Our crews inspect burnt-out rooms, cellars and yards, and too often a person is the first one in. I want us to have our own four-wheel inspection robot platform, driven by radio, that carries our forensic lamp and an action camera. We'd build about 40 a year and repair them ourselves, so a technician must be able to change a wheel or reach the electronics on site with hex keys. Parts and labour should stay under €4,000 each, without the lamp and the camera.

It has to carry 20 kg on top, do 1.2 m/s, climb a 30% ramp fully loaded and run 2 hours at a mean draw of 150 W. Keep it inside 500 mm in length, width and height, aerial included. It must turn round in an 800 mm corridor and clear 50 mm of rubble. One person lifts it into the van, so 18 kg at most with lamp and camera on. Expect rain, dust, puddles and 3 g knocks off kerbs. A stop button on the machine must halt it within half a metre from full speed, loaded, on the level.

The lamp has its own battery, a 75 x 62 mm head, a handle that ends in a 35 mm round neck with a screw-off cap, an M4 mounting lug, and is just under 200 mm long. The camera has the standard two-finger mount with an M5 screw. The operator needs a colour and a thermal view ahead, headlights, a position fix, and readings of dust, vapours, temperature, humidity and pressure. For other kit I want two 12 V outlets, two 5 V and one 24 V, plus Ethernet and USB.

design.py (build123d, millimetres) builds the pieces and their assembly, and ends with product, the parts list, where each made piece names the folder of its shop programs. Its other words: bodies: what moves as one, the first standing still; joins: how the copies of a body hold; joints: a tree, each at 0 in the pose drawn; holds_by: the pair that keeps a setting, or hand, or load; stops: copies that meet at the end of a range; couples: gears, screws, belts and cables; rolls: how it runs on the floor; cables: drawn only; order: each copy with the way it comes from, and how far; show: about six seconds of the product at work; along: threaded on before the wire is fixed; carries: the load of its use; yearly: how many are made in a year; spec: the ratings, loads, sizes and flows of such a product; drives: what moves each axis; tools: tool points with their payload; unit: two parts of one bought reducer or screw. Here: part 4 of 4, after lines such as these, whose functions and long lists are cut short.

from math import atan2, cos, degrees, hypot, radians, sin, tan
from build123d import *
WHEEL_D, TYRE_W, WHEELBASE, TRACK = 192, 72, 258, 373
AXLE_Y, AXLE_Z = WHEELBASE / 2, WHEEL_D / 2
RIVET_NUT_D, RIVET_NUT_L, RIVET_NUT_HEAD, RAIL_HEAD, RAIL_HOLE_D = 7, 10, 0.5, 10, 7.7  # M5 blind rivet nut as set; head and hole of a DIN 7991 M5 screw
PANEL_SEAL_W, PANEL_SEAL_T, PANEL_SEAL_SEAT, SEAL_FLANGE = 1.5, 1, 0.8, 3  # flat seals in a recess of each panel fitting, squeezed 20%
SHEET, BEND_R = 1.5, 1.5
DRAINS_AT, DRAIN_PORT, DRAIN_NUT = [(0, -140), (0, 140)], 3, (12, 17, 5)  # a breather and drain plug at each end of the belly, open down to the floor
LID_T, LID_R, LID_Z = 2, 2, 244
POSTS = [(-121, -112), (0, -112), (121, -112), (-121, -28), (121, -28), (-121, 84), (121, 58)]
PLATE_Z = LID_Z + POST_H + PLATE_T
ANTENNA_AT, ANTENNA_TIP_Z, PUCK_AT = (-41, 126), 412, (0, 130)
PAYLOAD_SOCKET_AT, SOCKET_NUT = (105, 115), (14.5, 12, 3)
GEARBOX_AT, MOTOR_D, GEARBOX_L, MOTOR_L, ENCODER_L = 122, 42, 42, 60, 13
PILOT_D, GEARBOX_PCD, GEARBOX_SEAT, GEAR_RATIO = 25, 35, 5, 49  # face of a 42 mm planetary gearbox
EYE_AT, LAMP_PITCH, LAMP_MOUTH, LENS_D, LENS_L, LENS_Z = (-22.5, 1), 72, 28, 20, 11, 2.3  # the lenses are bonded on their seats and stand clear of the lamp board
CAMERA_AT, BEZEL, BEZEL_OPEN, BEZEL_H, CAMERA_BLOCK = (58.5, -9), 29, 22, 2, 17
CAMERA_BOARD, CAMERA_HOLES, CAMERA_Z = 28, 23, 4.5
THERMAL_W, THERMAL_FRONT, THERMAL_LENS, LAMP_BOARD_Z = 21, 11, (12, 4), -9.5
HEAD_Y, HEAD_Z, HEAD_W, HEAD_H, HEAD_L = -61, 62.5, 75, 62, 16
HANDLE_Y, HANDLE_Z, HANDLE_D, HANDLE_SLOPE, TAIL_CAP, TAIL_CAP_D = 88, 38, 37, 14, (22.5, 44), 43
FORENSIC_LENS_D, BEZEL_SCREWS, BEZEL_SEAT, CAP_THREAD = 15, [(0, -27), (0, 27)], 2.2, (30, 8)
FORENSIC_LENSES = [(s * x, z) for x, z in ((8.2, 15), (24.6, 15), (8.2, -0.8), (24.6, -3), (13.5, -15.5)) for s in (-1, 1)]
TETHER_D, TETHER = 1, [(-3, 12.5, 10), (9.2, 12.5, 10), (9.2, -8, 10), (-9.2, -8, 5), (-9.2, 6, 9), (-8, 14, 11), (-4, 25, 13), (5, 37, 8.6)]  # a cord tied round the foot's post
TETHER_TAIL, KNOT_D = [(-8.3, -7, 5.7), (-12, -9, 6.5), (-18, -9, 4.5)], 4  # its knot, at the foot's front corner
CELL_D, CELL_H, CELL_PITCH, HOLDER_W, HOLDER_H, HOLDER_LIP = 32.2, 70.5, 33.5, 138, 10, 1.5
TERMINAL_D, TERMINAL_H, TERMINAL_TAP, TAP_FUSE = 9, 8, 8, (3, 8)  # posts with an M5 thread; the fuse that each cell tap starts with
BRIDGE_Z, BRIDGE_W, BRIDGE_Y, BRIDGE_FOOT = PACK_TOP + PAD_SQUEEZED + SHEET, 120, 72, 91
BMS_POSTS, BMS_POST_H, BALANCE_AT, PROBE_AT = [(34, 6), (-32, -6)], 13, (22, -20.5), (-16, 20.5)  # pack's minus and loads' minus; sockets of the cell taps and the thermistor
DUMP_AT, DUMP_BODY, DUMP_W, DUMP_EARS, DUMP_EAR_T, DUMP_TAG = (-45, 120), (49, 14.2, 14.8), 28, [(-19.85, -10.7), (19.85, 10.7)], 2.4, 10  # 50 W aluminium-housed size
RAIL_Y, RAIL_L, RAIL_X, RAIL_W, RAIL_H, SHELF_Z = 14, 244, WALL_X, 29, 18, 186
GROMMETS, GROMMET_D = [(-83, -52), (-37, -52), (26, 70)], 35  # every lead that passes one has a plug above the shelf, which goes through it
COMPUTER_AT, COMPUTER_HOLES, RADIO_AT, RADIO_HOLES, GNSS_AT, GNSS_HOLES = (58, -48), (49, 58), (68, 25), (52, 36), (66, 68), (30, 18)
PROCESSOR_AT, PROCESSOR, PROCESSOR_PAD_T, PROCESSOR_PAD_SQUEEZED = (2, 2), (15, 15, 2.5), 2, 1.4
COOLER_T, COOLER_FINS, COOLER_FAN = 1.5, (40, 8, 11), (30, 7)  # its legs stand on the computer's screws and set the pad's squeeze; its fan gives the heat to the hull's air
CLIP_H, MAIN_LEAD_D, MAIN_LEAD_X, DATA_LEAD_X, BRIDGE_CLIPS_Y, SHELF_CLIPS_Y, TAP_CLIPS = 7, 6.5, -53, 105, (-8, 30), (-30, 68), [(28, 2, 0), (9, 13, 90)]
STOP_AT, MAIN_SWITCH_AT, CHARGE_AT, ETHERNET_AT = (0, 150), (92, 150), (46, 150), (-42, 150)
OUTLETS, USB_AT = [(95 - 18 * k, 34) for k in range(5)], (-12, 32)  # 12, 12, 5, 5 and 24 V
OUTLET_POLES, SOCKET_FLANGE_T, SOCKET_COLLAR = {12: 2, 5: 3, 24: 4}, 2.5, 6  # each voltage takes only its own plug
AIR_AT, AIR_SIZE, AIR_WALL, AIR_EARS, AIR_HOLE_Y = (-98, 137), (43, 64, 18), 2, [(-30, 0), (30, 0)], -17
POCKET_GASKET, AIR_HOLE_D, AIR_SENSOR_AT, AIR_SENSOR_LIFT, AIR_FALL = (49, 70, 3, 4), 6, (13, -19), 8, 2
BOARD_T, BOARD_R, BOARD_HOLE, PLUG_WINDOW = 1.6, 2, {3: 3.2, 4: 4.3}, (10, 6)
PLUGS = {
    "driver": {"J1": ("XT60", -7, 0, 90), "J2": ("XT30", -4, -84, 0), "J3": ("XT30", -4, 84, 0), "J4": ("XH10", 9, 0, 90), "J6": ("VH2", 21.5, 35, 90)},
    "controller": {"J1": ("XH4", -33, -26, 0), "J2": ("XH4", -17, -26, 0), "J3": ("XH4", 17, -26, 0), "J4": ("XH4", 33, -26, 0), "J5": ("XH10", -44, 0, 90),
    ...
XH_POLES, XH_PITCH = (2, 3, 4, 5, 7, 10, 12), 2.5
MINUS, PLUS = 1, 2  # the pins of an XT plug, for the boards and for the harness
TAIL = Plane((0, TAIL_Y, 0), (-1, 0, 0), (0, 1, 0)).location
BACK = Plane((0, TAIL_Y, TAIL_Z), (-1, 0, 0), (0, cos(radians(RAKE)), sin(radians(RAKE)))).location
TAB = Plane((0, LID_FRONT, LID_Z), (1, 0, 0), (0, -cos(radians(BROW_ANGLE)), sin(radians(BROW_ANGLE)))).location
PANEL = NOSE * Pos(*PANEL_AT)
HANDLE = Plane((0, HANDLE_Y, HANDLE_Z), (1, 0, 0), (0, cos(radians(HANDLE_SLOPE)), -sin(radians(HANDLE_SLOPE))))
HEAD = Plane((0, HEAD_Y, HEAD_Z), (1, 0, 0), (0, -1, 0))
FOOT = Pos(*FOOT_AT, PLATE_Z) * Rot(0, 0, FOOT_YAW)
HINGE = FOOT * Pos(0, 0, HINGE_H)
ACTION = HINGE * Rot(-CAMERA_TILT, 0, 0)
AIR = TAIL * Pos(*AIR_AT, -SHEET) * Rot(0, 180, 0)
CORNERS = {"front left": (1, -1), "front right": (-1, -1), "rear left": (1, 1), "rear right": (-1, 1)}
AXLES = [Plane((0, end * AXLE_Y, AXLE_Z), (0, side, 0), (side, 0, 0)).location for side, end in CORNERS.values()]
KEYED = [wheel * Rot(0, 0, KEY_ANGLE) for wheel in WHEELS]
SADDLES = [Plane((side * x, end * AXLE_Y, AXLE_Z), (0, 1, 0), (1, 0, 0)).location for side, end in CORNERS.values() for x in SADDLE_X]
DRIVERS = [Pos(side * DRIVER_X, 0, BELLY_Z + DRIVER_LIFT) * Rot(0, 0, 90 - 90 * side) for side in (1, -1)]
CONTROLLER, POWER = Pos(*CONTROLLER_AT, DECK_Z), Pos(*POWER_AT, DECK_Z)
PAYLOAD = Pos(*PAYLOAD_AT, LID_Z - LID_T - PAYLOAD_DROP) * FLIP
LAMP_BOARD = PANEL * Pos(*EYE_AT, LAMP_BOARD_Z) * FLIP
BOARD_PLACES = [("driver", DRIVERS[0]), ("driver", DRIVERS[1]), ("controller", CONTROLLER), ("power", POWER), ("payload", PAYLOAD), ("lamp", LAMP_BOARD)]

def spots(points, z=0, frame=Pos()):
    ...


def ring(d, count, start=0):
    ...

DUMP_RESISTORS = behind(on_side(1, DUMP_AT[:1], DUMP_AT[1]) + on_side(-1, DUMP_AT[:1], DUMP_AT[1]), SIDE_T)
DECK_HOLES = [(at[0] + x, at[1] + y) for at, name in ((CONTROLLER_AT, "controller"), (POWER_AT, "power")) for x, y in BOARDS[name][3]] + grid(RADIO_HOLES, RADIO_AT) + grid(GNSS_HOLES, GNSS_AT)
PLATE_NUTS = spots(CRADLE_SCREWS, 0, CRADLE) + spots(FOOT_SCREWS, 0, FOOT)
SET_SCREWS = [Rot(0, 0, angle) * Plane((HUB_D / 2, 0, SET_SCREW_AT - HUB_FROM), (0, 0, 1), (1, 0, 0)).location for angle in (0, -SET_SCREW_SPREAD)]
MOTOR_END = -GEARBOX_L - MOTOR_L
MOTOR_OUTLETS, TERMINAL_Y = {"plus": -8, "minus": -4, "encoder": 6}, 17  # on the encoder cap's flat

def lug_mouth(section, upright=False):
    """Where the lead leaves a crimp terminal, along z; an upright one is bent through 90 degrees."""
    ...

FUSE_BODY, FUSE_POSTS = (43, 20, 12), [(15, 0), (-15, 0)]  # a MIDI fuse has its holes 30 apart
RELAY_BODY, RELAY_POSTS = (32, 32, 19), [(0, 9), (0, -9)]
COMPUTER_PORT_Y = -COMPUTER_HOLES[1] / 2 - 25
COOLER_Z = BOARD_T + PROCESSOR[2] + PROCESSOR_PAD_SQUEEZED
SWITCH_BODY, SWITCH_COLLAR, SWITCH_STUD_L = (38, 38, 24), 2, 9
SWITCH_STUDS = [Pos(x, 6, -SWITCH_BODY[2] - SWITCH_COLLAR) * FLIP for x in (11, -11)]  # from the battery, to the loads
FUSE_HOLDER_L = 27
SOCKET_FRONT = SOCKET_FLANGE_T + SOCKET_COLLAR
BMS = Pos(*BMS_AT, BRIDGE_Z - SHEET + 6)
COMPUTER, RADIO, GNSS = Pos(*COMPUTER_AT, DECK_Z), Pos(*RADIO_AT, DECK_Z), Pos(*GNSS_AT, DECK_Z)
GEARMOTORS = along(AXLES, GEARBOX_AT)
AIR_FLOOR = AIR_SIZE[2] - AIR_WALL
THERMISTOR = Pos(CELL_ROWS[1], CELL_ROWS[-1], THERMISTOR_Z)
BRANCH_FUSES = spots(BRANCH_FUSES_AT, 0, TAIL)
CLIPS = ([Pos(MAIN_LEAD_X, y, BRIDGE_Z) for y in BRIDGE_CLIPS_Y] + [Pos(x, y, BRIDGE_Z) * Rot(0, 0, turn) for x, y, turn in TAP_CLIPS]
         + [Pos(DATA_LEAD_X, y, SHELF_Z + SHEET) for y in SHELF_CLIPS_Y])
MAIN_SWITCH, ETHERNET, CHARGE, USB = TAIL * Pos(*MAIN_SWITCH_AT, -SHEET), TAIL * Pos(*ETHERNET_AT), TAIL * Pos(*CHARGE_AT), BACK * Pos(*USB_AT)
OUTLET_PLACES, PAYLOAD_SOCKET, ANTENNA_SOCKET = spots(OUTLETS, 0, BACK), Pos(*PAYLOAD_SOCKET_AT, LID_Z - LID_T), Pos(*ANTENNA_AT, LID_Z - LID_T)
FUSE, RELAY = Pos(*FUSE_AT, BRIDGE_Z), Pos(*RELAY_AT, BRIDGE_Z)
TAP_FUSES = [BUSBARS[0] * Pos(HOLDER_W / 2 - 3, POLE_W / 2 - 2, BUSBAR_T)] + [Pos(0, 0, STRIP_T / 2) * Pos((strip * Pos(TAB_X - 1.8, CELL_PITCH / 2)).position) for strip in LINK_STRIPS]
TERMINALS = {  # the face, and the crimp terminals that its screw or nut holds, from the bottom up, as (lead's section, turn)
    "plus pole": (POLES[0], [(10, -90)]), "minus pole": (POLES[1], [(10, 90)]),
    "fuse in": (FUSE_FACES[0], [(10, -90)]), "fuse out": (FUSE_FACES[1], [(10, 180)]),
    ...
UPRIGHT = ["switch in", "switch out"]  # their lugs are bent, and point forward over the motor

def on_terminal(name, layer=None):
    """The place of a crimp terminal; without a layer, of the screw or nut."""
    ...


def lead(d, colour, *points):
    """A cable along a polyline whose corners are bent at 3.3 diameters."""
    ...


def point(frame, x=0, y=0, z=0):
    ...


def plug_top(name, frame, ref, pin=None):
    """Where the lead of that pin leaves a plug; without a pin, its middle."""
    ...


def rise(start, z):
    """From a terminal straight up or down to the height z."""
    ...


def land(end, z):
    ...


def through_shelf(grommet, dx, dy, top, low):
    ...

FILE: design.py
def harness():
    def controller(ref):
        return plug_top("controller", CONTROLLER, ref)

    def power(ref, pin=None):
        return plug_top("power", POWER, ref, pin)

    def crimp(name, layer, run):
        """From a crimp terminal's barrel straight on to the first bend."""
        section = TERMINALS[name][1][layer][0]
        mouth = on_terminal(name, layer) * lug_mouth(section, section == 10 and name in UPRIGHT)
        return [point(mouth), point(mouth, z=run)]

    charge, on_bridge, on_shelf, coil = CHARGE * Pos(0, 0, -18), BRIDGE_Z + CLIP_H, SHELF_Z + SHEET + CLIP_H, point(RELAY, RELAY_BODY[0] / 2, 4, 14)
    (charge_in, charge_out), (logic_in, logic_out) = ([point(holder, x, 0, -FUSE_HOLDER_L) for x in (-2, 2)] for holder in BRANCH_FUSES)
    usb = [point(COMPUTER, x, COMPUTER_PORT_Y, z) for x in (-19, -1) for z in (6, 14)]
    ethernet, header = point(COMPUTER, 18, COMPUTER_PORT_Y, 8), [point(COMPUTER, -24.5, y, BOARD_T + 8.5) for y in (17, 10, -4, 23, -16)]
    fan = point(COMPUTER, PROCESSOR_AT[0] - 10, PROCESSOR_AT[1] - COOLER_FAN[0] / 2, COOLER_Z + COOLER_T + COOLER_FINS[1] + 5)
    cables = [
        # The pack's two leads lie in loops, which give with its pads and swing aside from the poles
        lead(MAIN_LEAD_D, "red", *crimp("plus pole", 0, 36), *crimp("fuse in", 0, 34)[::-1]),
        lead(MAIN_LEAD_D, "black", *crimp("minus pole", 0, 36), *crimp("pack minus", 0, 36)[::-1]),
        lead(MAIN_LEAD_D, "red", *crimp("fuse out", 0, 29), (MAIN_LEAD_X, -20, on_bridge), (MAIN_LEAD_X, 48, on_bridge), (-103, 85, on_bridge), *crimp("switch in", 0, 20)[::-1]),
        lead(MAIN_LEAD_D, "red", *crimp("switch out", 0, 25), (-78, 60, 175), *crimp("relay in", 0, 46)[::-1]),
        *(lead(3, "red", tag, (tag.X, 149, tag.Z), (tag.X, 149, 127), *crimp(name, 1, 4)[::-1]) for tag, name in ((charge_in, "switch in"), (logic_in, "switch out"))),
        lead(3, "red", *rise(power("J1", PLUS), 224), *through_shelf(2, -5, -4, 224, 176), (-26, 76, 176), (-60, 112, 158), (-92, 146, 152), (-92, 147, 130), (logic_out.X, 149, logic_out.Z), logic_out),
        lead(3, "black", *rise(power("J1", MINUS), 228), *through_shelf(2, -4, 5, 228, 168), *crimp("load minus", 2, 14)[::-1]),
        lead(3, "red", point(charge, 3), (-49, 139, 145), (charge_out.X, 139, 143), (charge_out.X, 148, charge_out.Z), charge_out),
        lead(3, "black", point(charge, -3), (-43, 130, 150), (-43, 95, 160), *crimp("load minus", 3, 14)[::-1]),
        lead(3, "grey", *rise(power("J3"), 232), *through_shelf(2, 5, 1, 232, 178), (24, coil.Y, 178), (24, coil.Y, coil.Z), coil),
        lead(3, "yellow", *rise(power("J7"), 218), (0, 139, 218), (0, 139, 174), (0, 118, 172), (0, 118, STOP_AT[1]), point(TAIL, *STOP_AT, -36)),
        lead(1.5, "red", fan, fan + Vector(0, -7, 0), *land(header[4], fan.Z)),
        lead(3.5, "red", *rise(power("J4"), 226), *land(header[0], 226)),
        lead(3.5, "grey", *rise(power("J5"), 218), *land(controller("J7"), 218)),
        lead(3, "grey", *rise(controller("J9"), 232), *land(header[2], 232)),
        lead(3, "grey", *rise(point(GNSS, 2, -10, BOARD_T + 6), 226), *land(header[1], 226)),
        lead(2, "red", *rise(point(GNSS, -2.5, -10, BOARD_T + 6), 219), *land(header[3], 219)),
    ]
    for k, (side, frame) in enumerate(zip((1, -1), DRIVERS)):
        plus, minus = crimp("relay out", k, 15), crimp("load minus", k, 15)
        for end, pin in ((-1, 1), (1, 2)):
            tag, out = (point(DUMP_RESISTORS[k], end * (DUMP_BODY[0] / 2 + DUMP_TAG + run), 0, DUMP_BODY[2] / 2) for run in (0, 10))
            socket, z = plug_top("driver", frame, "J6", pin), 96 + 2 * end
            cables.append(lead(2.4, "white", *rise(socket, z), *land(out, z), tag))
        cables += [lead(4.2, "red", *rise(plug_top("driver", frame, "J1", PLUS), plus[0].Z), *plus[::-1]),
                   lead(4.2, "black", *rise(plug_top("driver", frame, "J1", MINUS), minus[0].Z), *minus[::-1]),
                   lead(4, "grey", *rise(controller(("J6", "J5")[k]), 222), *through_shelf(1 - k, 7 * side, 0, 222, 174), *[[(96, -36, 174)], [(-98, -22, 174)]][k], *land(plug_top("driver", frame, "J4"), 135))]
    for (side, end), frame, ref in zip(CORNERS.values(), GEARMOTORS, ("J3", "J1", "J4", "J2")):
        driver, socket = DRIVERS[side < 0], "J3" if side * end > 0 else "J2"
        outlet = {name: point(frame, x, TERMINAL_Y, MOTOR_END - ENCODER_L / 2) for name, x in MOTOR_OUTLETS.items()}
        for name, colour, pole, z in (("plus", "red", PLUS, 131), ("minus", "black", MINUS, 135)):
            pin = plug_top("driver", driver, socket, pole)
            cables.append(lead(2.8, colour, *rise(outlet[name], z), (pin.X, outlet[name].Y, z), *land(pin, z)))
        cables.append(lead(3, "grey", *rise(controller(ref), 217), *through_shelf(side > 0, 0, 6 * end, 217, 182), *land(outlet["encoder"], 182)))
    # The cell taps run through clips to the protection board's front edge, away from the poles
    for fuse, clip, x, dx, z in zip(TAP_FUSES, (2, 2, 2, 3), (-2, 2, 6, -6), (-1.6, 0, 1.6, 0), (155, 151, 148, 159)):
        start, pin = point(fuse, z=TAP_FUSE[1]), point(BMS, BALANCE_AT[0] + x, BALANCE_AT[1] - 2.5, BOARD_T + 4)
        way_in = point(CLIPS[clip], dx, *((-14 + 2.5 * dx, CLIP_H) if clip == 2 else (10, CLIP_H)))
        if clip == 2:
            run = [(50, way_in.Y, z), way_in, point(CLIPS[clip], dx, 5, CLIP_H), pin - Vector(0, 5, 0)]
        else:
            run = [(-40, way_in.Y, z), way_in, (pin.X, way_in.Y, way_in.Z)]
        cables.append(lead(1.5, "white", *rise(start, z), *run, pin))
    probe, pin = point(THERMISTOR, 0, CELL_D / 2 + 3), point(BMS, PROBE_AT[0], PROBE_AT[1] + 2.5, BOARD_T + 4)
    cables.append(lead(2, "black", probe, (probe.X, 86, probe.Z), (pin.X, 86, pin.Z), pin))
    for k, at in enumerate(OUTLETS):
        cables.append(lead(2.8, "red", *rise(power("J2", 2 * k + 1.5), 219), (-at[0], 136, 219), point(BACK, *at, -24), point(BACK, *at, -13)))
    eye, lamp_plug = point(PANEL, *EYE_AT, LAMP_BOARD_Z - 6), plug_top("lamp", LAMP_BOARD, "J1")
    colour, air = point(PANEL, *CAMERA_AT, CAMERA_Z - 8.2), point(AIR, 0, AIR_HOLE_Y, AIR_FLOOR - 2)
    usb_socket, ethernet_socket = point(USB, z=-14), point(ETHERNET, z=-26)
    cables += [
        lead(3, "grey", *rise(power("J6"), 227), (-63, -30, 227), (lamp_plug.X, -125, 227), (lamp_plug.X, -140, lamp_plug.Z), lamp_plug),
        lead(3, "black", usb[0], (usb[0].X, -125, usb[0].Z), (eye.X, -145, 160), (eye.X, -148, eye.Z), eye),
        lead(3, "black", usb[1], (usb[1].X, -140, usb[1].Z), (colour.X, -156, colour.Z), colour),
        lead(3, "black", usb[3], (usb[3].X, -125, usb[3].Z), (104, -125, 218), (104, RADIO_AT[1] - 30, 218), *land(point(RADIO, 24, 0, BOARD_T + 9), 218)),
        lead(3, "black", usb[2], (usb[2].X, -122, usb[2].Z), (DATA_LEAD_X - 1.65, -122, on_shelf), (DATA_LEAD_X - 1.65, 146, on_shelf), point(USB, z=-30), usb_socket),
        lead(3.2, "blue", ethernet, (ethernet.X, -128, ethernet.Z), (DATA_LEAD_X + 1.65, -128, on_shelf), (DATA_LEAD_X + 1.65, 150, on_shelf), (DATA_LEAD_X + 1.65, 140, 158),
             (ethernet_socket.X, 140, ethernet_socket.Z), ethernet_socket),
        lead(3, "grey", *rise(controller("J8"), 222), (20, 48, 222), (36, 100, 214), (36, 141, 210), (36, 141, 166), (90, 148, 166), (-AIR_AT[0], 148, air.Z), air),
        lead(1.5, "grey", air, point(AIR, 0, AIR_HOLE_Y, AIR_FLOOR - 8), point(AIR, 0, -10, AIR_FLOOR - 8)),
        *(lead(1.5, "grey", air + Vector(-side * 0.8, 0, 0), *(point(AIR, side * x, AIR_HOLE_Y, AIR_FLOOR - z) for x, z in ((0.8, 4.5), (5.5, AIR_SENSOR_LIFT)))) for side in (1, -1)),
        # The lid's three leads lie in loops, so that it lifts 100 mm before they are unplugged
        lead(4, "grey", *rise(controller("J10"), 236), (110, -10, 236), (116, 60, 212), (112, 111, 202), *land(plug_top("payload", PAYLOAD, "J1"), 202)),
        lead(2, "black", *rise(point(ANTENNA_SOCKET, z=-7), 226), (-8, 108, 238), (60, 60, 238), (98, 60, 226), (98, 35, 214), *land(point(RADIO, -14, 10, BOARD_T + 5), 214)),
        lead(2, "black", *rise(point(Pos(*PUCK_AT, LID_Z - 10)), 222), (50, 66, 222), (50, 10, 222), (82, 10, 222), (82, 78, 218), *land(point(GNSS, 0, 10, BOARD_T + 6), 218)),
    ]
    cord, tail = ([point(FOOT, *at) for at in line] for line in (TETHER, TETHER_TAIL))
    return cables + [lead(TETHER_D, "black", *cord), lead(TETHER_D, "black", *tail), lead(KNOT_D, "black", tail[1], tail[1] + (tail[2] - tail[1]).normalized() * KNOT_D)]


# ---------------------------------------------------------------- Product


def copies(name, first, last=None):
    """copies("Pin", 3) names Pin-1 to Pin-3; copies("Pin", 3, 4) names Pin-3 and Pin-4."""
    return [f"{name}-{k}" for k in (range(first, last + 1) if last else range(1, first + 1))]


def share(name, k, each=1):
    """The copies that belong to the k-th of several like groups."""
    return copies(name, k * each + 1, k * each + each)


def made(name, material, finish):
    return {name: {"folder": name.lower().replace(" ", "_"), "material": material, "finish": finish}}


def unit(bought, finish, material, grams, **more):
    return {"bought": bought, "finish": finish, "material": material, "grams": grams, **more}


def standard(size, finish="stainless steel"):
    return {"bought": size, "finish": finish}


def thread(male, d, pitch, start, end, at=(0, 0)):
    return {"male": male, "d": d, "pitch": pitch, "from": [*at, start], "to": [*at, end]}


def socket_threads(d):
    return [thread(True, d, 1, 0, -9), thread(True, d, 1, SOCKET_FLANGE_T, SOCKET_FRONT)]


def tapped(place, d, pitch, depth):
    return {"male": False, "d": d, "pitch": pitch, "from": list(point(place)), "to": list(point(place, z=-depth))}


def post_threads(faces):
    return [tapped(face, 5, 0.8, TERMINAL_TAP) for face in faces]


def way(frame, x=0, y=0, z=1):
    return [round(v, 4) for v in point(frame, x, y, z) - point(frame)]


def put(names, direction=None, travel=30):
    names = [names] if isinstance(names, str) else names
    return {"put": names, "from": list(direction), "travel": travel} if direction else {"put": names}


def lower(names, *moves):
    """Comes down through the hull's opening; the moves lead from its place to under that opening."""
    return {"put": [names] if isinstance(names, str) else names, "path": [*map(list, moves), [0, 0, 200]]}


def group(name, *steps):
    return {"group": name, "steps": list(steps)}


def board_plugs(index):
    """The plug copies on the board of that index in BOARD_PLACES."""
    kinds = [(k, kind) for k, (name, _) in enumerate(BOARD_PLACES) for kind, *_ in PLUGS[name].values()]
    return [f"{kind} plug-{sum(other == kind for _, other in kinds[:n + 1])}" for n, (k, kind) in enumerate(kinds) if k == index]


ABOVE, BELOW, FRONT, REAR, LEFT, RIGHT = (0, 0, 1), (0, 0, -1), (0, -1, 0), (0, 1, 0), (1, 0, 0), (-1, 0, 0)
BOARD_COPIES = ["Motor driver-1", "Motor driver-2", "Controller-1", "Power board-1", "Payload board-1", "Lamp board-1"]
GEARMOTOR_PARTS = ("Gearbox case", "Gearbox output", "Motor stator", "Motor rotor", "Motor encoder")
LAMP_PARTS = ["Forensic lamp-1", "Lamp bezel-1", "Lens carrier-1", *copies("Lamp lens", len(FORENSIC_LENSES))]
OUTLET_COPIES = [*copies("Payload outlet 12 V", 2), *copies("Payload outlet 5 V", 2), "Payload outlet 24 V-1"]
ACTION_PARTS = ["Action camera-1", "Lens cover-1", "Front screen-1"]


def drive_steps(k, corner):
    side, end = CORNERS[corner]
    out, inward, keyed, n = (side, 0, 0), (-side, 0, 0), way(KEYED[k], 1, 0, 0), k + 1
    return [
        group(f"{corner} gearmotor", put([f"{part}-{n}" for part in GEARMOTOR_PARTS]), put(f"Motor flange-{n}", out), put(share("Gearbox screw", k, 4), out), put(f"Shaft key-{n}", keyed, 3)),
        lower(f"@{corner} gearmotor", (-12 * side, 0, 0), (0, 0, 90), (-15 * side, -45 * end, 0)),  # into its saddles, by a way that passes the pack
        put(f"Coupling-{n}", out, 40), put(f"Coupling screw-{n}", keyed, 10), put(f"Coupling disc-{n}", out),
        group(f"{corner} axle", put(f"Axle-{n}"), put([f"Bearing inner ring-{2 * n}", f"Bearing outer ring-{2 * n}"], inward, 50), put(f"Inner spacer-{n}", inward, 40), put(f"Outer spacer-{n}", inward, 40),
              put([f"Bearing inner ring-{2 * n - 1}", f"Bearing outer ring-{2 * n - 1}"], inward, 30), put(f"E-clip-{n}", way(AXLES[k], -1, 0, 0), 20)),
        group(f"{corner} housing", put(f"Bearing housing-{n}"), put(f"@{corner} axle", inward, 90), put(f"Circlip-{n}", inward), put(f"Shaft seal-{n}", out, 45), put(f"Housing O-ring-{n}", inward, 20)),
        put(f"@{corner} housing", out, 40), put(share("Large sealing washer", k + 4, 4), out), put(share("Housing screw", k, 4), out),
    ]

def wheel_steps(k, corner):
    out, n = (CORNERS[corner][0], 0, 0), k + 1
    return [put(f"Hub key-{n}", way(KEYED[k], 1, 0, 0), 10), put(f"Hub-{n}", out, 55), put(f"Hub circlip-{n}", out, 15),
            *(put(name, way(KEYED[k] * at)) for name, at in zip(share("Set screw", k, 2), SET_SCREWS)),
            group(f"{corner} wheel", put(f"Rim-{n}"), put(share("Wheel sleeve", k, 4), out), put(f"Tyre-{n}", out, 80)), put(f"@{corner} wheel", out, 80),
            put(share("Wheel washer", k, 4), out), put(share("Wheel screw", k, 4), out)]


def board_group(index, direction, *more):
    return group(BOARD_COPIES[index], put(BOARD_COPIES[index]), put(board_plugs(index), direction), *more)


ORDER = [
    # Nuts and standoffs, of unplated stainless, are pressed into the band while both its sides are open; then the sides are welded in, the hull is coated, and the skirt's nuts are set from outside
    put("Hull band-1"), put(copies("Cross member", 2), ABOVE, 200),
    put(copies("Nose nut", 4), way(TAB, z=-1), 10), put(copies("Nose nut", 5, 10), REAR), put(copies("Lid nut", 2), BELOW, 10), put(copies("Driver standoff", 12) + copies("Pack nut", 4), BELOW),
    group("left side", put("Left side-1"), put(copies("Resistor nut", 2), LEFT)), group("right side", put("Right side-1"), put(copies("Resistor nut", 3, 4), RIGHT)),
    put("@left side", LEFT), put("@right side", RIGHT), put(copies("Skirt nut", 3), LEFT), put(copies("Skirt nut", 4, 6), RIGHT),
    put(copies("Panel seal M12", 3, 4), BELOW), put(copies("Breather", 2), BELOW), *(lower(f"Breather nut-{k + 1}", (0, 0, 15), (0, -20 * end, 0), (0, 0, 60), (0, -20 * end, 0)) for k, end in enumerate((-1, 1))),
    put([*copies("Panel seal M12", 2), "Panel seal M16-1", *copies("Panel seal M22", 2)], REAR), put(["Panel seal M16-2", *copies("Panel seal M8", 5)], way(BACK)),
    put(copies("Branch fuse", 2), REAR, 40), lower(copies("Fuse holder nut", 2), (0, -60, 0)),
    put("Stop button-1", REAR, 45), put("Ethernet socket-1", REAR, 35), lower(copies("Large panel nut", 2), (0, -55, 0)),
    group("main switch", put("Main switch-1"), put("Panel seal M22-3", REAR)), lower("@main switch", (0, -80, 0)), put("Large panel nut-3", REAR),
    put("Charge socket-1", REAR), lower("Small panel nut-1", (0, -55, 0)), put(["USB socket-1", *OUTLET_COPIES], way(BACK)),
    lower(["Small panel nut-2", *copies("Outlet nut", 5)], way(BACK, z=-18), (0, -30, 0)),
    put(["Screw cap M16-1", "Screw cap M22-1"], REAR), put(["Screw cap M16-2", *copies("Screw cap M8", 5)], way(BACK)),
    group("air sensors", put("Air pocket-1"), put(copies("Pocket insert", 2), REAR), put("Pocket grommet-1", FRONT),
          put(["Dust sensor-1", "Gas sensor-1", "Climate sensor-1"], REAR), put("Pocket gasket-1", REAR)),
    lower("@air sensors", (0, -55, 0), (-20, 0, 0)), put("Air louvre-1", REAR), put(copies("Small sealing washer", 2), REAR), put(copies("Pocket screw", 2), REAR),
    *(step for k, (side, end) in enumerate(CORNERS.values()) for step in (
        lower(share("Motor saddle", k, 2), (0, 0, 66), (0, -50 * end, 0)), put(share("Large sealing washer", k, 4), BELOW), put(share("Saddle screw", k, 4), BELOW),
        lower(share("Saddle pad", k, 2), (0, 0, 66), (0, -50 * end, 0)))),
    *(step for k, corner in enumerate(CORNERS) for step in drive_steps(k, corner)),
    lower(copies("Bent cable lug", 2), (0, -35, 0)), lower(copies("Small ring terminal", 3, 4), (0, -35, 0)), lower(copies("Terminal nut", 2), (0, -35, 0)),
    put(copies("Thermal pad", 4), ABOVE, 200), *(lower(share("Small thermal pad", k, 2), (0, 0, 10), (-10 * side, 0, 0)) for k, side in enumerate((1, -1))), board_group(0, ABOVE), board_group(1, ABOVE),
    *(lower(f"@{BOARD_COPIES[k]}", (0, 0, 20), (-20 * side, 0, 0)) for k, side in enumerate((1, -1))), put(copies("Driver screw", 12), ABOVE, 200),
    *(lower(names, (-25 * side, 0, 0)) for k, side in enumerate((1, -1)) for names in (share("Chopper resistor", k), share("Resistor screw", k, 2))),  # on thermal paste
    *(group(f"pole {n}", put(f"Busbar-{n}"), put(f"Pole nut-{n}", BELOW), put(f"Pole strip-{n}", BELOW)) for n in (1, 2)),
    group("pack", put("Cell holder-1"), put(copies("Cell", 16), ABOVE, 80), put("Pole holder-1", ABOVE), put(copies("Link strip", 2), BELOW), put("Link strip-3", ABOVE),
          put("@pole 1", ABOVE), put("@pole 2", ABOVE), put(copies("Tap fuse", 4), ABOVE, 15), put("Pack thermistor-1", REAR)),
    put("Battery tray-1", ABOVE, 200), put("Battery pad-1", ABOVE, 200), put("@pack", ABOVE, 200),
    group("bridge", put("Battery bridge-1"), put(copies("Battery stud", 4) + copies("Bridge standoff", 4), BELOW), put("Battery pad-2", BELOW, 90),
          put(["Protection board-1", "Main fuse-1", "Drive relay-1", *copies("Cable clip", 4)], ABOVE), put(copies("Bridge screw", 4) + copies("Battery nut", 4), ABOVE)),
    put("@bridge", ABOVE, 200), put(copies("Pack screw", 4), ABOVE, 200),
    put([*copies("Cable lug", 3, 6), "Large ring terminal-1", "Large ring terminal-3"], ABOVE, 200), put(["Large ring terminal-2", "Large ring terminal-4"], ABOVE, 200),
    *(put(name, ABOVE, 200) for name in copies("Small ring terminal", 2)), put(copies("Terminal screw", 6), ABOVE, 200),
    put(copies("Cable lug", 2), ABOVE, 200), put(copies("Pole screw", 2), ABOVE, 200),  # the poles are joined last, with the main fuse out
    board_group(5, REAR, put(copies("Lamp heat sink", 2), REAR)),
    group("front", put("Front panel-1"), put(["Dome gasket-1", "Camera window-1"], FRONT), put("Infrared dome-1", FRONT), put("Thermal camera gasket-1", REAR, 40),
          put([*copies("Headlamp lens", 2), "Thermal camera-1"], REAR, 40), put("@Lamp board-1", REAR), put(copies("Lamp board screw", 4), REAR),
          put("Camera gasket-1", REAR), put(["Colour camera-1", "Camera lens-1"], REAR), put(copies("Camera screw", 4), REAR), put("Panel gasket-1", REAR, 40)),
    put("@front", FRONT, 40), put(copies("Small sealing washer", 3, 8), FRONT), put(copies("Panel screw", 6), FRONT),
    *(step for k, side in enumerate((1, -1)) for step in (group(f"rail {k + 1}", put(f"Shelf rail-{k + 1}"), put(share("Rail nut", k, 3), BELOW), put(share("Wall nut", k, 3), (-side, 0, 0))),
                                                          lower(f"@rail {k + 1}", (-15 * side, 0, 0)), put(share("Rail screw", k, 3), (side, 0, 0)))),
    board_group(2, ABOVE), board_group(3, ABOVE),
    group("shelf", put("Shelf-1"), put(copies("Shelf standoff", len(DECK_HOLES)) + copies("Computer standoff", 4), BELOW), put(copies("Grommet", len(GROMMETS)), ABOVE),
          put(copies("Cable clip", 5, 6), ABOVE), put("@Controller-1", ABOVE), put("@Power board-1", ABOVE), put(["Computer-1", "Radio-1", "Satellite receiver-1"], ABOVE), put("Processor pad-1", ABOVE),
          put("Processor cooler-1", ABOVE), put(copies("Board screw", len(DECK_HOLES)) + copies("Computer screw", 4), ABOVE)),
    put("@shelf", ABOVE, 80), put(copies("Shelf screw", 6), ABOVE),
    board_group(4, BELOW, put("Payload socket-1", ABOVE), put("Panel seal M12-5", ABOVE)),
    group("lid", put("Lid-1"), put(copies("Post stud", len(POSTS)), BELOW), put(copies("Post", len(POSTS)), ABOVE),
          put("Lid gasket-1", BELOW, 40),
          put(copies("Large sealing washer", 33, 36), ABOVE), put(copies("Payload screw", 4), ABOVE), put(copies("Payload spacer", 4), BELOW), put("@Payload board-1", BELOW, 40), put(copies("Payload nut", 4), BELOW),
          put("Socket nut-1", ABOVE), put("Socket cap-1", ABOVE), put("Antenna seal-1", BELOW), put("Antenna socket-1", BELOW), put("Antenna nut-1", ABOVE),
          put("Panel seal M12-6", ABOVE), put("Satellite antenna-1", ABOVE), put("Satellite antenna nut-1", BELOW)),
    put(copies("Lid spacer", 2), ABOVE), put("@lid", ABOVE, 60), put(copies("Tab screw", 4), way(TAB)), put(copies("Lid washer", 2), ABOVE), put(copies("Lid screw", 2), ABOVE),
    put(copies("Skirt screw", 3), LEFT), put(copies("Skirt screw", 4, 6), RIGHT),
    *(step for k, corner in enumerate(CORNERS) for step in wheel_steps(k, corner)),
    group("plate", put("Payload plate-1"), put(copies("Plate nut", len(PLATE_NUTS)), BELOW)), put("@plate", ABOVE), put(copies("Plate screw", len(POSTS)), ABOVE),
    group("cradle", put("Lamp cradle-1"), put("Cradle insert-1", FRONT)), put("@cradle", ABOVE), put(copies("Mount washer", 4), ABOVE), put(copies("Cradle screw", 4), ABOVE),
    group("foot", put("Camera foot-1"), put("Hinge nut-1", way(FOOT, -1, 0, 0), 15)), put("@foot", ABOVE), put(copies("Mount washer", 5, 6), ABOVE), put(copies("Foot screw", 2), ABOVE),
    put(ACTION_PARTS, way(ACTION)), put("Thumbscrew-1", way(FOOT, 1, 0, 0)),
    group("lamp", put(LAMP_PARTS), put(copies("Bezel screw", 2), FRONT)), put("@lamp", way(HANDLE.location, z=-1), 150), put("Lamp screw-1", FRONT, 20),
    put("Lamp tail cap-1", way(HANDLE.location), 15), put("Antenna-1", ABOVE),
]


def pressed(names, into):
    return [[name, into, "press"] for name in names]


# Every screw that has no lock nut goes into its metal thread with medium thread locker, which also seals the threads that lead into the hull
JOINS = [
    ["Left side-1", "Hull band-1", "weld"], ["Right side-1", "Hull band-1", "weld"],  # TIG all round and over the corner reliefs, dressed flush
    *([name, wall, "weld"] for name in copies("Cross member", 2) for wall in ("Hull band-1", "Left side-1", "Right side-1")),  # TIG on the side away from the motors, stitched along the floor
    *pressed(copies("Nose nut", 10) + copies("Lid nut", 2) + copies("Driver standoff", 12) + copies("Pack nut", 4), "Hull band-1"),
    *([name, side, "stake"] for k, side in enumerate(("Left side-1", "Right side-1")) for name in share("Skirt nut", k, 3)),
    *pressed(copies("Resistor nut", 2), "Left side-1"), *pressed(copies("Resistor nut", 3, 4), "Right side-1"),
    *(join for k in range(2) for join in pressed(share("Rail nut", k, 3) + share("Wall nut", k, 3), f"Shelf rail-{k + 1}")),
    *pressed(copies("Battery stud", 4) + copies("Bridge standoff", 4), "Battery bridge-1"),
    *pressed(copies("Shelf standoff", len(DECK_HOLES)) + copies("Computer standoff", 4), "Shelf-1"),
    *pressed(copies("Post stud", len(POSTS)), "Lid-1"), *pressed(copies("Pocket insert", 2), "Air pocket-1"), ["Cradle insert-1", "Lamp cradle-1", "press"],
    *pressed(copies("Plate nut", len(PLATE_NUTS)), "Payload plate-1"), ["Hinge nut-1", "Camera foot-1", "press"],
    *(join for n in (1, 2) for join in ([f"Pole nut-{n}", f"Busbar-{n}", "press"], [f"Pole strip-{n}", f"Busbar-{n}", "solder"])),
    *(join for k in range(4) for join in (
        *pressed(share("Bearing inner ring", k, 2) + share("Hub key", k), f"Axle-{k + 1}"), [f"Shaft key-{k + 1}", f"Gearbox output-{k + 1}", "press"],
        *pressed(share("Shaft seal", k), f"Bearing housing-{k + 1}"), *pressed(share("Wheel sleeve", k, 4), f"Rim-{k + 1}"),
        [f"E-clip-{k + 1}", f"Axle-{k + 1}", "snap"], [f"Circlip-{k + 1}", f"Bearing housing-{k + 1}", "snap"], [f"Tyre-{k + 1}", f"Rim-{k + 1}", "glue"],
        [f"Hub circlip-{k + 1}", f"Axle-{k + 1}", "snap"])),
    *([pad, saddle, "glue"] for pad, saddle in zip(copies("Saddle pad", len(SADDLES)), copies("Motor saddle", len(SADDLES)))),
    *([cell, strip, "weld"] for strip, rows in (("Pole strip-1", [0]), ("Link strip-1", [0, 1]), ("Link strip-3", [1, 2]), ("Link strip-2", [2, 3]), ("Pole strip-2", [3]))
      for row in rows for cell in share("Cell", row, 4)),  # spot welds
    *([fuse, strip, "solder"] for fuse, strip in zip(copies("Tap fuse", 4), ["Busbar-1", *copies("Link strip", 3)])),
    *([name, board, "solder"] for k, board in enumerate(BOARD_COPIES) for name in board_plugs(k)), ["Payload socket-1", "Payload board-1", "solder"],
    *([name, "Shelf-1", "snap"] for name in copies("Grommet", len(GROMMETS))), ["Pocket grommet-1", "Air pocket-1", "snap"],
    ["Lid gasket-1", "Lid-1", "glue"], ["Panel gasket-1", "Front panel-1", "glue"], ["Battery pad-1", "Battery tray-1", "glue"], ["Battery pad-2", "Battery bridge-1", "glue"],
    *([name, "Hull band-1", "glue"] for name in copies("Thermal pad", 4) + copies("Small thermal pad", 4)), ["Processor pad-1", "Computer-1", "glue"],
    ["Infrared dome-1", "Front panel-1", "snap"], *([name, "Front panel-1", "glue"] for name in ("Dome gasket-1", "Thermal camera gasket-1", "Camera window-1")),
    *([name, "Hull band-1", "glue"] for name in copies("Lid spacer", 2)),
    ["Air louvre-1", "Hull band-1", "glue"],  # bedded in sealant
    ["Camera gasket-1", "Front panel-1", "glue"], ["Pocket gasket-1", "Air pocket-1", "glue"], ["Pack thermistor-1", "Cell-14", "glue"],
    ["Front screen-1", "Action camera-1", "glue"],
    ["Lens cover-1", "Action camera-1", "glue"], ["Camera lens-1", "Colour camera-1", "glue"],
    *([name, "Front panel-1", "glue"] for name in copies("Headlamp lens", 2)), *([name, "Lamp board-1", "glue"] for name in copies("Lamp heat sink", 2)),
    *([name, "Battery bridge-1", "glue"] for name in copies("Cable clip", 4)), *([name, "Shelf-1", "glue"] for name in copies("Cable clip", 5, 6)),
    *([name, "Air pocket-1", "glue"] for name in ("Dust sensor-1", "Gas sensor-1", "Climate sensor-1")),
]

SHEET_ALLOY, BAR_ALLOY, STAINLESS, TEMPERED = "aluminium 5052-H32", "aluminium 6061-T6", "stainless steel 420", "alloy steel 42CrMo4"
WHITE, DARK, BLACK, FOAM = "#e9e7ea paint", "#24262b paint", "#17171a plastic", ("foam", "black foam")
GEARMOTOR = "DC motor 12 V 85 W with 49:1 planetary gearbox and quadrature encoder, 42 mm"
FORENSIC = "ten-colour LED forensic lamp with its own battery"
ACTION_CAMERA = "GoPro Hero 13 action camera with its own battery"
COLOUR_CAMERA, COMPUTER_UNIT = "1080p USB board camera 5 V 1 W", "single-board computer 5 V 8 W"
RATED_NM, PEAK_NM, WHEEL_RPM, PAYLOAD_KG = 5, 14.8, 121, 20
TILT_RANGE = [-107, 80]

PIECES = {
    **made("Hull band", SHEET_ALLOY, WHITE), **made("Left side", SHEET_ALLOY, WHITE), **made("Right side", SHEET_ALLOY, WHITE), **made("Lid", SHEET_ALLOY, DARK),
    **made("Battery tray", SHEET_ALLOY, "aluminium"), **made("Battery bridge", SHEET_ALLOY, "aluminium"), **made("Shelf rail", SHEET_ALLOY, "aluminium"), **made("Shelf", SHEET_ALLOY, "aluminium"),
    **made("Payload plate", BAR_ALLOY, DARK), **made("Post", BAR_ALLOY, "aluminium"), **made("Motor saddle", BAR_ALLOY, "aluminium"),
    **made("Cross member", SHEET_ALLOY, WHITE), **made("Busbar", "copper", "tin"),
    **made("Hub", BAR_ALLOY, "aluminium"), **made("Bearing housing", BAR_ALLOY, "aluminium"), **made("Motor flange", BAR_ALLOY, "aluminium"),
    **made("Inner spacer", BAR_ALLOY, "aluminium"), **made("Outer spacer", BAR_ALLOY, "aluminium"), **made("Axle", STAINLESS, "stainless steel"),
    **made("Coupling", TEMPERED, "blackened steel"), **made("Coupling disc", TEMPERED, "blackened steel"),  # sold at 30 HRC; they run greased
    **made("Tyre", "rubber NR", "black rubber"), **made("Rim", "PA6-GF30", BLACK), **made("Front panel", "PA12", BLACK), **made("Lamp cradle", "PA12", BLACK), **made("Camera foot", "PA12", BLACK),
    **made("Cell holder", "PA12", BLACK), **made("Pole holder", "PA12", BLACK), **made("Air pocket", "PA12", BLACK), **made("Air louvre", "PA12", BLACK),
    **made("Link strip", "steel DC01", "nickel"), **made("Pole strip", "steel DC01", "nickel"),  # battery strip, sold nickel-plated
    **made("Lid gasket", *FOAM), **made("Panel gasket", *FOAM), **made("Camera gasket", *FOAM), **made("Pocket gasket", *FOAM), **made("Battery pad", *FOAM),
    **made("Dome gasket", *FOAM), **made("Thermal camera gasket", *FOAM),
    **made("Motor driver", "FR4", "green"), **made("Controller", "FR4", "green"), **made("Power board", "FR4", "green"), **made("Payload board", "FR4", "green"), **made("Lamp board", "FR4", "green"),
    "Gearbox case": unit(GEARMOTOR, "blackened steel", "steel", 150, threads=[thread(False, 4, 0.7, 0, -9, at) for at in ring(GEARBOX_PCD, 4)]),
    "Gearbox output": unit(GEARMOTOR, "steel", "steel", 105), "Motor stator": unit(GEARMOTOR, "zinc steel", "steel", 195),
    "Motor rotor": unit(GEARMOTOR, "copper", "steel", 115), "Motor encoder": unit(GEARMOTOR, BLACK, "PA6-GF30", 12),
    "Bearing inner ring": {"bought": "BEARING 6001"}, "Bearing outer ring": {"bought": "BEARING 6001"}, "E-clip": {"bought": "DIN6799 9"}, "Housing O-ring": {"bought": "ORING 55x2"},
    "Circlip": unit("circlip DIN 472 28x1.2", "blackened steel", "spring steel", 1.8, flexible=True), "Shaft seal": unit("radial shaft seal 17x25x5", "black rubber", "rubber NBR", 3),
    "Hub circlip": unit("circlip DIN 471 14x1", "stainless steel", "stainless spring steel 301", 0.6, flexible=True),
    "Shaft key": unit("parallel key DIN 6885 A 4x4x20", "steel", "steel C45", 2.4), "Hub key": unit("parallel key DIN 6885 A 5x5x20", "stainless steel", "stainless steel 316", 3.7),
    "Wheel sleeve": unit("knurled compression limiter M6, 8x4, heat-set", "brass", "brass", 0.5),
    "Large sealing washer": unit("bonded seal M4, 4.5x7x1", "stainless steel", "stainless steel 316", 0.2), "Small sealing washer": unit("nylon sealing washer M3, 3.2x6x1", "white plastic", "PA6", 0.1),
    "Cell": unit("LiFePO4 cell 32700, 3.2 V 6 Ah", "#2f6fb5 plastic", "steel", 141),
    "Protection board": unit("4S LiFePO4 protection board 120 A with balancer and thermistor input", "#1f6b3a plastic", "FR4", 70,
                             threads=post_threads(spots(BMS_POSTS, BOARD_T + BMS_POST_H))),
    "Tap fuse": unit("wire-ended fuse 1 A in a shrink sleeve", BLACK, "PA6", 0.2), "Pack thermistor": unit("NTC thermistor 10k on a lead", BLACK, "PA6", 0.5),
    "Branch fuse": unit("fuse 10 A 5x20 in an IP67 panel holder M12", BLACK, "PA6-GF30 V0", 7, threads=[thread(True, 12, 1, 0, -9)]),
    "Fuse holder nut": unit("panel nut M12x1", BLACK, "PA6", 0.5, threads=[thread(False, 12, 1, 0, 3)]),
    "Main fuse": unit("MIDI fuse 80 A in its holder", BLACK, "PA6-GF30 V0", 28, threads=post_threads(spots(FUSE_POSTS, FUSE_BODY[2] + TERMINAL_H))),
    "Drive relay": unit("power relay 12 V coil, 100 A", BLACK, "PBT-GF30 V0", 60, threads=post_threads(spots(RELAY_POSTS, RELAY_BODY[2] + TERMINAL_H))),
    "Chopper resistor": unit("aluminium-housed wirewound resistor 2.2 ohm 50 W", "#c9a23a paint", "aluminium", 32),
    "Stop button": unit("latching emergency stop button 22 mm, IP67, 1 NC 5 A", "#c0281e plastic", "PA6", 30, threads=[thread(True, 22, 1, 0, -12)]),
    "Main switch": unit("battery isolator switch 22 mm, IP67, 100 A", BLACK, "PA6-GF30 V0", 55,
                        threads=[thread(True, 22, 1, 0, SHEET + 8), *(thread(True, 5, 0.8, stud.position.Z, stud.position.Z - SWITCH_STUD_L, (stud.position.X, stud.position.Y)) for stud in SWITCH_STUDS)]),
    "Ethernet socket": unit("RJ45 panel socket M22, IP67", BLACK, "PA6", 14, threads=socket_threads(22)),
    "Charge socket": unit("charge socket M16, IP67, 2 sunk contacts 15 A", "nickel", "zinc", 12, threads=socket_threads(16)),
    "USB socket": unit("USB-A panel socket M16, IP67", BLACK, "PA6", 6, threads=socket_threads(16)),
    "Large panel nut": unit("panel nut M22x1", BLACK, "PA6", 2, threads=[thread(False, 22, 1, 0, 4)]), "Small panel nut": unit("panel nut M16x1", BLACK, "PA6", 1, threads=[thread(False, 16, 1, 0, 3)]),
    **{f"Payload outlet {volts} V": unit(f"screw-lock panel socket M8, IP67, keyed, {poles} poles 4 A", "nickel", "brass", 5, threads=socket_threads(8)) for volts, poles in OUTLET_POLES.items()},
    "Outlet nut": standard("ISO4035 M8x1"),
    **{f"Screw cap M{d}": unit(f"sealing cap M{d}x1", BLACK, "PA6", grams, threads=[thread(False, d, 1, 0, SOCKET_COLLAR + 0.5)]) for d, grams in ((8, 0.6), (16, 1.4), (22, 2.2))},
    **{name: unit(f"flat seal {d}x{d + 2 * PANEL_SEAL_W:g}x{PANEL_SEAL_T}", "black rubber", "rubber EPDM", 0.1)
       for name, d in (("Antenna seal", 6.35), *((f"Panel seal M{d}", d) for d in (8, 12, 16, 22)))},
    "Breather": unit("breather and drain plug M12 with cross holes, IP66", BLACK, "PA6", 2, threads=[thread(True, 12, 1, 0, -7)]),
    "Breather nut": unit("castellated drain nut M12x1", BLACK, "PA6", 0.6, threads=[thread(False, 12, 1, 2, DRAIN_NUT[2])]),
    "Lid spacer": unit("spacer sleeve 4.3x7x2", "aluminium", "aluminium", 0.1), "Lid washer": unit("sealing washer M4 with bonded EPDM, 4.2x11x1.5", "stainless steel", "stainless steel 304", 0.5),
    "Skirt nut": unit("blind rivet nut M5, small head", "aluminium", "aluminium", 0.6, set=True, threads=[thread(False, 5, 0.8, -4, -RIVET_NUT_L)]),
    "Rail screw": unit("countersunk socket screw DIN 7991 M5x8", "blackened steel", "stainless steel 304", 1.6, threads=[thread(True, 5, 0.8, -2.5, -8)]),
    "Cable lug": unit("tube lug 10 mm2 M5", "tin", "copper", 4), "Bent cable lug": unit("tube lug 10 mm2 M5, 90 degrees", "tin", "copper", 4),
    "Large ring terminal": unit("ring terminal 4 mm2 M5", "tin", "copper", 1.4), "Small ring terminal": unit("ring terminal 1.5 mm2 M5", "tin", "copper", 0.8),
    "Dust sensor": unit("PM2.5 sensor 5 V 0.3 W, I2C at 3.3 V", "#3d8c57 plastic", "ABS", 26), "Gas sensor": unit("VOC sensor module I2C 3.3 V, potted, with a PTFE membrane cap", "#1f4f9b plastic", "FR4", 1),
    "Climate sensor": unit("temperature, humidity and pressure sensor module I2C 3.3 V, potted, with a PTFE membrane cap", "#1f4f9b plastic", "FR4", 1),
    "Headlamp lens": unit("LED collimator lens 20 mm", "clear", "acrylic", 2), "Infrared dome": unit("snap-in dome window 32 mm of infrared polyethylene, 0.6 wall", "#0c0c10 plastic", "HDPE", 0.9, flexible=True),
    "Camera window": unit("toughened glass window 21.6x21.6x1.1", "clear", "glass", 1.3),
    "Thermal camera": unit("thermal camera module USB 5 V 0.6 W with IP67 lens", BLACK, "aluminium", 14),
    "Colour camera": unit(COLOUR_CAMERA, "#33363f plastic", "FR4", 6), "Camera lens": unit(COLOUR_CAMERA, "#a01c1c paint", "glass", 1),
    "Computer": unit(COMPUTER_UNIT, "#1f6b3a plastic", "FR4", 46), "Processor pad": unit("thermal gap pad 15x15x2, 6 W/mK", "#8fa6c4 rubber", "silicone", 1.4),
    "Processor cooler": unit("heat sink with 30 mm fan 5 V 0.5 W, for holes at 58 x 49", "aluminium", "aluminium", 27),
    "Small thermal pad": unit("thermal gap pad 14x12x4", "#8fa6c4 rubber", "silicone", 1.6),
    "Saddle pad": unit("thermal gap pad 37x8x3", "#8fa6c4 rubber", "silicone", 2),
    "Radio": unit("data radio module USB 5 V 2 W", "#1f4f9b plastic", "FR4", 22), "Satellite receiver": unit("satellite receiver module UART 5 V 0.3 W", "#1f4f9b plastic", "FR4", 6),
    "Thermal pad": unit("thermal gap pad 40x24x4", "#8fa6c4 rubber", "silicone", 9), "Grommet": unit("open grommet for a 35 mm hole", "black rubber", "rubber EPDM", 2.4),
    "Pocket grommet": unit("grommet for a 6 mm hole and a 3 mm cable", "black rubber", "rubber EPDM", 0.2), "Cable clip": unit("self-adhesive cable tie mount with tie", "white plastic", "PA6", 0.6),
    "Lamp heat sink": unit("heat sink 20x14x10 with thermal tape", DARK, "aluminium", 3.5),
    "XT60 plug": unit("XT60 board socket with plug, 60 A", "#e8b81c plastic", "PA6 V0", 7), "XT30 plug": unit("XT30 board socket with plug, 30 A", "#e8b81c plastic", "PA6 V0", 2),
    **{f"XH{n} plug": unit(f"JST XH board socket with plug, {n} poles 3 A", "white plastic", "PA6 V0", 0.2 * n) for n in XH_POLES},
    "VH2 plug": unit("JST VH board socket with plug, 2 poles 10 A", "white plastic", "PA6 V0", 1),
    "Payload spacer": unit("spacer sleeve 4.3x8x8", BLACK, "PA6", 0.4),
    "Payload socket": unit("M12 panel socket with board pins, IP67, 12 poles", "nickel", "brass", 9, threads=[thread(True, 12, 1, 0, LID_T + 9)]),
    "Socket nut": unit("slotted ring nut M12x1", "blackened steel", "brass", 1.2, threads=[thread(False, 12, 1, 0, SOCKET_NUT[2])]),
    "Socket cap": unit("sealing cap M12x1", BLACK, "PA6", 2, threads=[thread(False, 12, 1, 0, 6.6)]),
    "Antenna socket": unit("SMA bulkhead socket, IP67", "brass", "brass", 3, threads=[thread(True, 6.35, 0.706, 1, 11)]),
    "Antenna nut": unit("SMA nut 1/4-36", "brass", "brass", 0.6, threads=[thread(False, 6.35, 0.706, 0, 3)]),
    "Antenna": unit("whip antenna with SMA plug", BLACK, "steel", 12, threads=[thread(False, 6.35, 0.706, 0, 6)]),
    "Satellite antenna": unit("satellite antenna, screw mount M12", BLACK, "ASA", 22, threads=[thread(True, 12, 1, 0, -10)]), "Satellite antenna nut": standard("ISO4035 M12x1"),
    "Forensic lamp": unit(FORENSIC, "#55565c paint", "aluminium", 430, threads=[tapped(HANDLE.location * Pos(0, 0, TAIL_CAP[0]), CAP_THREAD[0], 1, CAP_THREAD[1] + 1),
                                                                                *(tapped(place, 2, 0.4, 8) for place in spots(BEZEL_SCREWS, -HEAD_L, HEAD.location))]),
    "Lamp bezel": unit(FORENSIC, BLACK, "PC", 20), "Lens carrier": unit(FORENSIC, "#2a2f6a plastic", "PC", 20),
    "Lamp lens": unit(FORENSIC, "clear", "glass", 3), "Lamp tail cap": unit(FORENSIC, BLACK, "PC", 25, threads=[thread(True, CAP_THREAD[0], 1, 0, -CAP_THREAD[1])]),
    "Action camera": unit(ACTION_CAMERA, "#1d1f24 plastic", "PC", 152), "Lens cover": unit(ACTION_CAMERA, "#2c2d36 plastic", "glass", 5), "Front screen": unit(ACTION_CAMERA, "#3a3538 plastic", "glass", 2),
    "Thumbscrew": unit("action camera thumbscrew M5", BLACK, "stainless steel 304", 9, threads=[thread(True, 5, 0.8, -8, -21)]),
    **{name: standard(size) for size, names in {
        "ISO4762 M2x20": ["Bezel screw"], "ISO4762 M2.5x12": ["Computer screw"], "ISO4762 M3x6": ["Driver screw", "Bridge screw", "Board screw", "Resistor screw"], "ISO4762 M3x10": ["Pocket screw"], "ISO4762 M3x20": ["Panel screw"],
        "ISO4762 M4x8": ["Shelf screw", "Pack screw"], "ISO4762 M4x10": ["Saddle screw", "Foot screw"], "ISO4762 M4x12": ["Gearbox screw", "Cradle screw"],
        "ISO4762 M4x16": ["Housing screw"], "ISO4762 M4x20": ["Payload screw"], "ISO4762 M5x6": ["Pole screw"], "ISO4762 M5x8": ["Terminal screw"], "ISO4762 M5x12": ["Skirt screw"], "ISO4762 M6x16": ["Wheel screw"],
        "ISO10642 M3x6": ["Tab screw"], "ISO10642 M4x10": ["Plate screw"], "ISO7380 M4x12": ["Lid screw"], "ISO7380 M4x16": ["Lamp screw"], "ISO4026 M4x4": ["Coupling screw"], "ISO4026 M5x8": ["Set screw"],
        "TAPPING 2.2x6.5": ["Camera screw"], "TAPPING 2.9x9.5": ["Lamp board screw"], "ISO7089 M4": ["Mount washer"], "ISO7089 M6": ["Wheel washer"],
        "ISO7040 M5": ["Terminal nut"], "ISO10511 M4": ["Battery nut", "Payload nut"],
        "CLINCH M3": ["Nose nut", "Resistor nut"], "CLINCH M4": ["Rail nut", "Plate nut", "Lid nut", "Pack nut"], "CLINCH M5": ["Wall nut", "Pole nut"],
        "STUD M4x10": ["Post stud"], "STUD M4x12": ["Battery stud"], "STANDOFF M2.5x8": ["Computer standoff"],
        "STANDOFF M3x5": ["Driver standoff"], "STANDOFF M3x6": ["Bridge standoff"], "STANDOFF M3x8": ["Shelf standoff"]}.items() for name in names},
    "Pocket insert": {"bought": "INSERT M3x5"}, "Cradle insert": {"bought": "INSERT M4x8"}, "Hinge nut": {"bought": "INSERT M5x6"},
}

WHEEL_PARTS = {"Gearbox output": 1, "Shaft key": 1, "Coupling": 1, "Coupling screw": 1, "Coupling disc": 1, "Axle": 1, "Bearing inner ring": 2, "Inner spacer": 1, "E-clip": 1, "Hub key": 1, "Hub": 1,
               "Hub circlip": 1, "Set screw": 2, "Rim": 1, "Tyre": 1, "Wheel sleeve": 4, "Wheel washer": 4, "Wheel screw": 4}

product = {
    "name": "Four-wheel inspection robot platform with forensic lamp",
    "yearly": 40,
    "pieces": PIECES,
    "bodies": {"hull": ["Hull band-1"],
               **{f"{corner} wheel": [copy for name, each in WHEEL_PARTS.items() for copy in share(name, k, each)] for k, corner in enumerate(CORNERS)},
               **{f"{corner} rotor": share("Motor rotor", k) for k, corner in enumerate(CORNERS)},
               "action camera": ACTION_PARTS},
    "joins": JOINS,
    "joints": [*({"name": f"{corner} {part}", "type": "hinge", "on": "hull", "moves": f"{corner} {part}", "at": [side * x, end * AXLE_Y, AXLE_Z], "axis": [1, 0, 0]}
                 for part, x in (("wheel", TRACK / 2), ("rotor", GEARBOX_AT - GEARBOX_L - MOTOR_L / 2)) for corner, (side, end) in CORNERS.items()),
               {"name": "camera tilt", "type": "hinge", "on": "hull", "moves": "action camera", "at": list(point(HINGE)), "axis": way(FOOT, -1, 0, 0), "range": TILT_RANGE,
                "holds_by": ["Camera foot-1", "Action camera-1"]}],
    "stops": [{"joint": "camera tilt", "at": end, "between": pair} for end, pair in zip(TILT_RANGE, (["Lens cover-1", "Payload plate-1"], ["Action camera-1", "Camera foot-1"]))],
    "couples": [{"follows": f"{corner} rotor", "drive": f"{corner} wheel", "ratio": GEAR_RATIO, "between": [f"Motor rotor-{k + 1}", f"Gearbox output-{k + 1}"], "unit": True} for k, corner in enumerate(CORNERS)],
    "drives": [{"joint": f"{corner} wheel", "by": [f"Motor stator-{k + 1}", f"Motor rotor-{k + 1}"], "rated": RATED_NM, "peak": PEAK_NM, "speed": WHEEL_RPM * 6} for k, corner in enumerate(CORNERS)],
    "rolls": {"along": [0, -1, 0], "wheels": [[f"{corner} wheel", f"Tyre-{k + 1}"] for k, corner in enumerate(CORNERS)]},
    "tools": [{"on": "Payload plate-1", "at": [0, 0, PLATE_Z], "payload_kg": PAYLOAD_KG}],
    "carries": [{"on": ["Payload plate-1"], "newtons": round(9.81 * PAYLOAD_KG)}],
    # Rails:
    #   12.8 V pack (4S4P LiFePO4, 24 Ah), 41 A rated and 102 A for seconds: copper busbars, and a bolted lug at each end of each lead; plus through the 80 A fuse and the main switch,
    #     minus through the 120 A protection board (10 mm2), which has a thermistor and four cell taps, each with a 1 A fuse at its cell
    #   14.6 V charge, 8 A: charge socket through a 10 A fuse to the main switch's battery side (1.5 mm2)
    #   12.8 V drive rail, 34 A rated, 95 A at most: through the drive relay to XT60 J1 of both motor drivers (4 mm2)
    #     When a full pack takes no charge, each driver's chopper holds the rail between 15.7 and 16.5 V: J6 to the 2.2 ohm resistor on its side (7.5 A, 1 mm2; 2 x 124 W at most, 2 x 50 W for good)
    #   12.8 V logic rail, 7 A: main switch through a 10 A fuse to XT30 J1 of the power board (1.5 mm2)
    #   5 V 5 A, of which 3 A are used: power board J4 to the computer, whose USB feeds cameras, radio and the tail's socket, and whose header feeds the fan
    #   5 V 1 A for the controller and the air sensors, and 5 V 1 A for the payload's data socket, each from its own converter: power board J5 to controller J7
    #   payload 12 V 1 A in all, 5 V 1.5 A each, 24 V 0.5 A: power board J2 to the five outlets on the tail
    # Each motor (8.5 A rated, 23 A peak): one bridge of the driver on its side, which a comparator holds to 23.7 A, and the controller to the rated current after 2 s;
    #   a 25 A blade fuse, which only a failed bridge blows, XT30 J2 or J3, two 1.5 mm2 silicone leads
    # Braking: a relay on the driver puts 1 ohm across each motor whenever it is not enabled or has no supply: 7 A and 4.6 N m from full speed, 0.26 g at the front wheels with the load on,
    #   where the rear wheels would lift at 0.48 g. There is no holding brake: loaded, on a 30% slope, the robot then rolls at about 0.4 m/s
    # Each encoder: controller J1 to J4. Driver signals and current sense: controller J5 and J6 to driver J4
    # Stop button: power board J7, in series with the drive relay's coil on J3 and the watchdog's transistor; either cuts both drivers and takes their enable away
    # Headlamps: power board J6 to the lamp board. Air sensors: controller J8, fused, on a 3.3 V bus of their own. Payload buses: controller J10 to the payload board
    # Computer: UART to controller J9; UART and a 5 V pair to the satellite receiver; USB to both cameras, radio and tail; Ethernet to the tail; coax to both antennas
    "cables": harness(),
    "order": ORDER,
    "show": [{"light": True, "seconds": 0.5}, {"move": {"roll": 600}, "seconds": 2}, {"move": {"camera tilt": -60}, "seconds": 0.8}, {"move": {"camera tilt": 40}, "seconds": 0.8},
             {"move": {"roll": 0, "camera tilt": 0}, "seconds": 2}],
    # Loads: the drive's peak torque, a wheel's share of 35 kg at 3 g, and its skid in a turn on the spot
    "spec": {"size": [445, 450, None], "grams": 13100, "volts": 12.8, "watts": 150, "run_hours": 2,
             "loads": [{"joint": "front left wheel", "newton_metres": PEAK_NM}, {"on": "Tyre-1", "newtons": 255, "way": [0, 0, 1], "at": [TRACK / 2, -AXLE_Y, 0]},
                       {"on": "Tyre-3", "newtons": 85, "way": [-1, 0, 0], "at": [TRACK / 2, AXLE_Y, 0]}]},
}
